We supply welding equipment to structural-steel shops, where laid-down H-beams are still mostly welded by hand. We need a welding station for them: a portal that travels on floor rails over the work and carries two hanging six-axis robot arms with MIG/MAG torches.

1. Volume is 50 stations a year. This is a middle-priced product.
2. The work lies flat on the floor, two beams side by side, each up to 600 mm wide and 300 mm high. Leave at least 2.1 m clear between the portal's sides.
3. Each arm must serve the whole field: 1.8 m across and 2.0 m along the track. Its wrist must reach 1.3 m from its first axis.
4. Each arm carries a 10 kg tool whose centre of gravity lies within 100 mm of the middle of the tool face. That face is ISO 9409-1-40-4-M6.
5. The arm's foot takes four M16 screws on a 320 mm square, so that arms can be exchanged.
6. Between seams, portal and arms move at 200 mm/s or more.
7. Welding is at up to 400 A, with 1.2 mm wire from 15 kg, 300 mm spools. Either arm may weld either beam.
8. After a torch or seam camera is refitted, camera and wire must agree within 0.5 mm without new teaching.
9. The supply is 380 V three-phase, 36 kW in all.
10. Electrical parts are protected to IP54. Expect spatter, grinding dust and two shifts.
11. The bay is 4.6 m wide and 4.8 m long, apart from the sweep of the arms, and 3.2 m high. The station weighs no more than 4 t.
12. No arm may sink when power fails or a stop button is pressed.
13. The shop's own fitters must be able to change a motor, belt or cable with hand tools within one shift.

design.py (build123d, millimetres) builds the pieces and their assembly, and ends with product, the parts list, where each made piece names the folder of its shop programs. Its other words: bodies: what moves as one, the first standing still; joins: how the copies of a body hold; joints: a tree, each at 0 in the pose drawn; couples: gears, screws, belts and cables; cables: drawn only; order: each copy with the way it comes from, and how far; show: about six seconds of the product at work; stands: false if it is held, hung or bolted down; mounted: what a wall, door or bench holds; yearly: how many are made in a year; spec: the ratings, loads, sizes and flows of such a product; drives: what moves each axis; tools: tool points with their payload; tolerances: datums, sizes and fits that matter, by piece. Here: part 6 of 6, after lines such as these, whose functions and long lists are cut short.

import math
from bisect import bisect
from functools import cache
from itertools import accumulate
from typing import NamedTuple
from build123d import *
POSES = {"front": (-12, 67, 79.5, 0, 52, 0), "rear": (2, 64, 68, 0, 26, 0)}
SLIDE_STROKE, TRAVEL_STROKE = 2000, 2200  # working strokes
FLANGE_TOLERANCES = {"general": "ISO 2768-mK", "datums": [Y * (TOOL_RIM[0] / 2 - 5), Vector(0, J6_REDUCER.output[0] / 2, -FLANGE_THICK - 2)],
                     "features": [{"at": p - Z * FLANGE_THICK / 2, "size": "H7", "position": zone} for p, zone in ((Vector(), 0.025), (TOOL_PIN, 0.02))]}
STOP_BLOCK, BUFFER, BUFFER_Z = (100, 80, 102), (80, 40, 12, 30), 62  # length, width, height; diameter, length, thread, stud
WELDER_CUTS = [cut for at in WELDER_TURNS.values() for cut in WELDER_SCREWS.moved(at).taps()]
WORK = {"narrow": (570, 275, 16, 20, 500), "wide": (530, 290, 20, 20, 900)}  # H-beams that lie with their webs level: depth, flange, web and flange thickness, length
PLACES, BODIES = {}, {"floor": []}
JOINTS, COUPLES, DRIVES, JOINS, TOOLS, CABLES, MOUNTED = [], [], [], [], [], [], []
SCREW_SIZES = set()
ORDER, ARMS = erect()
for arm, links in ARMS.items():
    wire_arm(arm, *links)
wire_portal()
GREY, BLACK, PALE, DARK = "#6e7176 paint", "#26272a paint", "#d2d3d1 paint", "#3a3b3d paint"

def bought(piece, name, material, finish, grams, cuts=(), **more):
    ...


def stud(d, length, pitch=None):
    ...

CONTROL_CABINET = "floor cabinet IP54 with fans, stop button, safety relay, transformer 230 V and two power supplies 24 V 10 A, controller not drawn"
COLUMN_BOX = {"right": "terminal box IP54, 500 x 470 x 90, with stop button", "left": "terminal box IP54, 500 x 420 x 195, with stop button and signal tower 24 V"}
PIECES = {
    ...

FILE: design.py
    **bought("Buffer", "cellular polyurethane crane buffer 80 x 40, 250 J, with M12 stud", "rubber", "black rubber", 210, threads=stud(*BUFFER[2:])),  # the portal brings 82 J to two of them
    **bought("Cabinet", CONTROL_CABINET, "steel", "#77797c paint", 125000), **bought("Fan guard", CONTROL_CABINET, "steel", "chrome", 60),
    **bought("Stop button", CONTROL_CABINET, "plastic", "#c0281e plastic", 80), **bought("Pendant cradle", CONTROL_CABINET, "steel", "#77797c paint", 900),
    **bought("Teach pendant", "teach pendant 24 V with stop button and three-position enabling switch, 10 m lead", "plastic", "black plastic", 1300),
    **{piece: entry for hand, label in COLUMN_BOX.items()
       for piece, entry in (bought(f"Column box {hand}", label, "steel", PALE, 11000) | bought(f"Rear stop button {hand}", label, "plastic", "#c0281e plastic", 80)).items()},
    **bought("Signal tower", COLUMN_BOX["left"], "plastic", "white plastic", 600),
    **bought("Welding set", "MIG/MAG inverter welding power source 500 A, 380 V, with 24 V 10 A for its feeder", "steel", "#4a4b4e paint", 55000, WELDER_CUTS),
    **bought("Floor anchor", "wedge anchor M16 with nut and washer, drawn down to the floor", "steel", "zinc steel", 115),
    **bought("Trough anchor", "wedge anchor M8 with nut and washer, drawn down to the floor", "steel", "zinc steel", 11),
    **bought("Grout", "epoxy machine grout, poured", "epoxy resin", "#55565a paint", 23000),
    **{f"Screw M{size}x{length}": {"bought": f"ISO4762 M{size}x{length}", "finish": "blackened steel"} for size, length in sorted(SCREW_SIZES)},
    **{piece: {"bought": piece.replace("Set screw", "ISO4026").replace("Dowel", "ISO2338")} for piece in PLACES if piece.startswith(("Set screw", "Dowel"))},
    **{f"H-beam {kind}": {"bought": "steel H-beam %d x %d, the work" % size[:2], "material": "mild steel S235", "finish": "#77746f paint", "prop": True,
                          "grams": round(7.85e-3 * size[4] * (size[0] * size[2] + 2 * size[3] * (size[1] - size[2])))} for kind, size in WORK.items()}}

ON_SEAM = {"front": (270.2, 56.0, -46.4, -67.8, 16.9, -28.1, 18.3), "rear": (127.6, 30.1, -36.6, -54.1, 17.6, -10.6, 16.4)}
CLEAR = {"front": (430, 59, -45, -48, 17, -11, 17), "rear": (283, 35, -33, -33, 18, 8, 15)}


def arm_moves(poses):
    return {f"{arm} {axis}": value for arm, pose in poses.items() for axis, value in zip(("cross slide", "J1", "J2", "J3", "J4", "J5", "J6"), pose)}


product = {
    "name": "Portal welding robot with two inverted six-axis arms",
    "yearly": 50,
    "pieces": PIECES, "bodies": BODIES, "joins": JOINS, "joints": JOINTS, "couples": COUPLES, "drives": DRIVES, "tools": TOOLS, "order": ORDER,
    "tolerances": {"Tool flange": FLANGE_TOLERANCES},
    # Each cabinet holds the drivers of one arm, its cross slide and one travel motor, and feeds one welding set. One controller, in the right cabinet, commands all sixteen drivers over EtherCAT.
    # It keeps the arms apart, and runs both travel motors as one gantry axis, squared on their two limit switches; 1 mm of skew or a fault of either driver stops both.
    # The link of 16 carries that bus and both stop channels from cabinet to cabinet, through the columns' boxes, the columns and the beam.
    # 380 V three-phase, 63 A: a mains cable of 28 (4 x 25 mm2, 70 A in the chain) comes to the cabinet's switch, breakers, filter and two contactors; a branch of 22 (4 x 10 mm2, 52 A, and the CAN pair) on 40 A feeds the welding set.
    # 540 V DC link, 20 A: the drivers of J1 and J2 (6 A, 18 A peak). 320 V DC link, 12 A, from a transformer: J3, slide and travel (4.8 A, 15 A peak), J4 to J6 (1.5 A, 5 A peak).
    # 24 V, 10 A for the eight brake outputs alone (4.1 A). A second 24 V, 10 A: safety relay, contactors, limit switches, seam camera, shock sensor, four fans, and pendant or signal tower (3.5 A).
    # 24 V, 10 A from the welding set, by a lead of 10 and the signal trunk: feeder motor and gas valve (5.3 A).
    # 5 V, 0.2 A from each driver: its encoder. 3.6 V from the battery board, fused: the arm's six turn counters, by two leads of 3 to the encoder socket; those of slide and travel have a cell on their drivers.
    # A power trunk of 24 and a signal trunk of 20 reach the slide's terminal box; from there 20 goes to the base's motor plug, 14 to its encoder and brake plug, 10 to the slide's drive, 8 to the feeder, 5 to the limit switch, 16 to camera and shock sensor.
    # In the arm each motor has a power and brake cable (J1, J2: 10, 1.5 mm2; J3: 7, 1 mm2; J4 to J6: 6, 0.5 mm2) and an encoder cable (4 to 7); those of J3 to J6 share the conduit.
    # Those that pass J4 have no jacket: they are loose, greased ETFE cores in a braided sleeve, which slide on each other as the axis turns.
    # Earth: a core in every power cable, which earths each housing that carries a motor, and leads of 5 (6 mm2) from each base to its terminal box and from each travel plate to its cabinet.
    # Welding current, 500 A at 60 %: a lead of 22 (120 mm2), which lies by itself in the chain, to feeder and torch hose. A like lead returns it from the work clamp, and a third joins both clamps,
    # so either arm welds either piece. No part of this circuit touches track, portal or earth.
    # The five stop buttons (cabinets, backs of the columns' boxes, pendant) and the watch on both brake supplies lie in series on two 24 V channels: they drop the contactors, take the torque off all drivers, let the brakes fall and end the arc.
    # So does the guard input in automatic, or the pendant's enabling switch in teaching (250 mm a second at most). The guard's lead of 8 comes through the right floor chain
    # Shock sensors and limit switches stop the drives too; a reset key, held with the enabling switch, lets the axis be jogged clear. A keyed button for each axis lifts its brake from a standby battery to free a person.
    "cables": CABLES,
    "stands": False, "mounted": MOUNTED,
    "show": [{"move": {"travel": -700, **arm_moves(CLEAR)}, "seconds": 1.3}, {"move": arm_moves(ON_SEAM), "seconds": 0.7}, {"move": {"travel": -TRAVEL_STROKE / 2}, "seconds": 2.4, "steady": True},
             {"move": arm_moves(CLEAR), "seconds": 0.6}, {"move": {"travel": 0, **arm_moves(dict.fromkeys(POSES, [0] * 7))}, "seconds": 1.3}],
    # IP54 is asked of every room with a board or a contact, the base's too, and of motors, plugs and greased rooms. It is not met yet at the plugs in the forearm and under the elbow cover, which aren't sealed; the rest is to be tested. The ways through J4 and J5 hold only cables, and the rims' gaps nothing.
    "spec": {"grams": 3300000, "volts": 380, "watts": 36000, "ip": 54,  # the mass is an estimate: two arms of 170 kg, and portal, track, cabinets and welding sets
             "mates": [["Tool flange-1", "PCD 40"], ["Base-1", "holes 320"]]}}
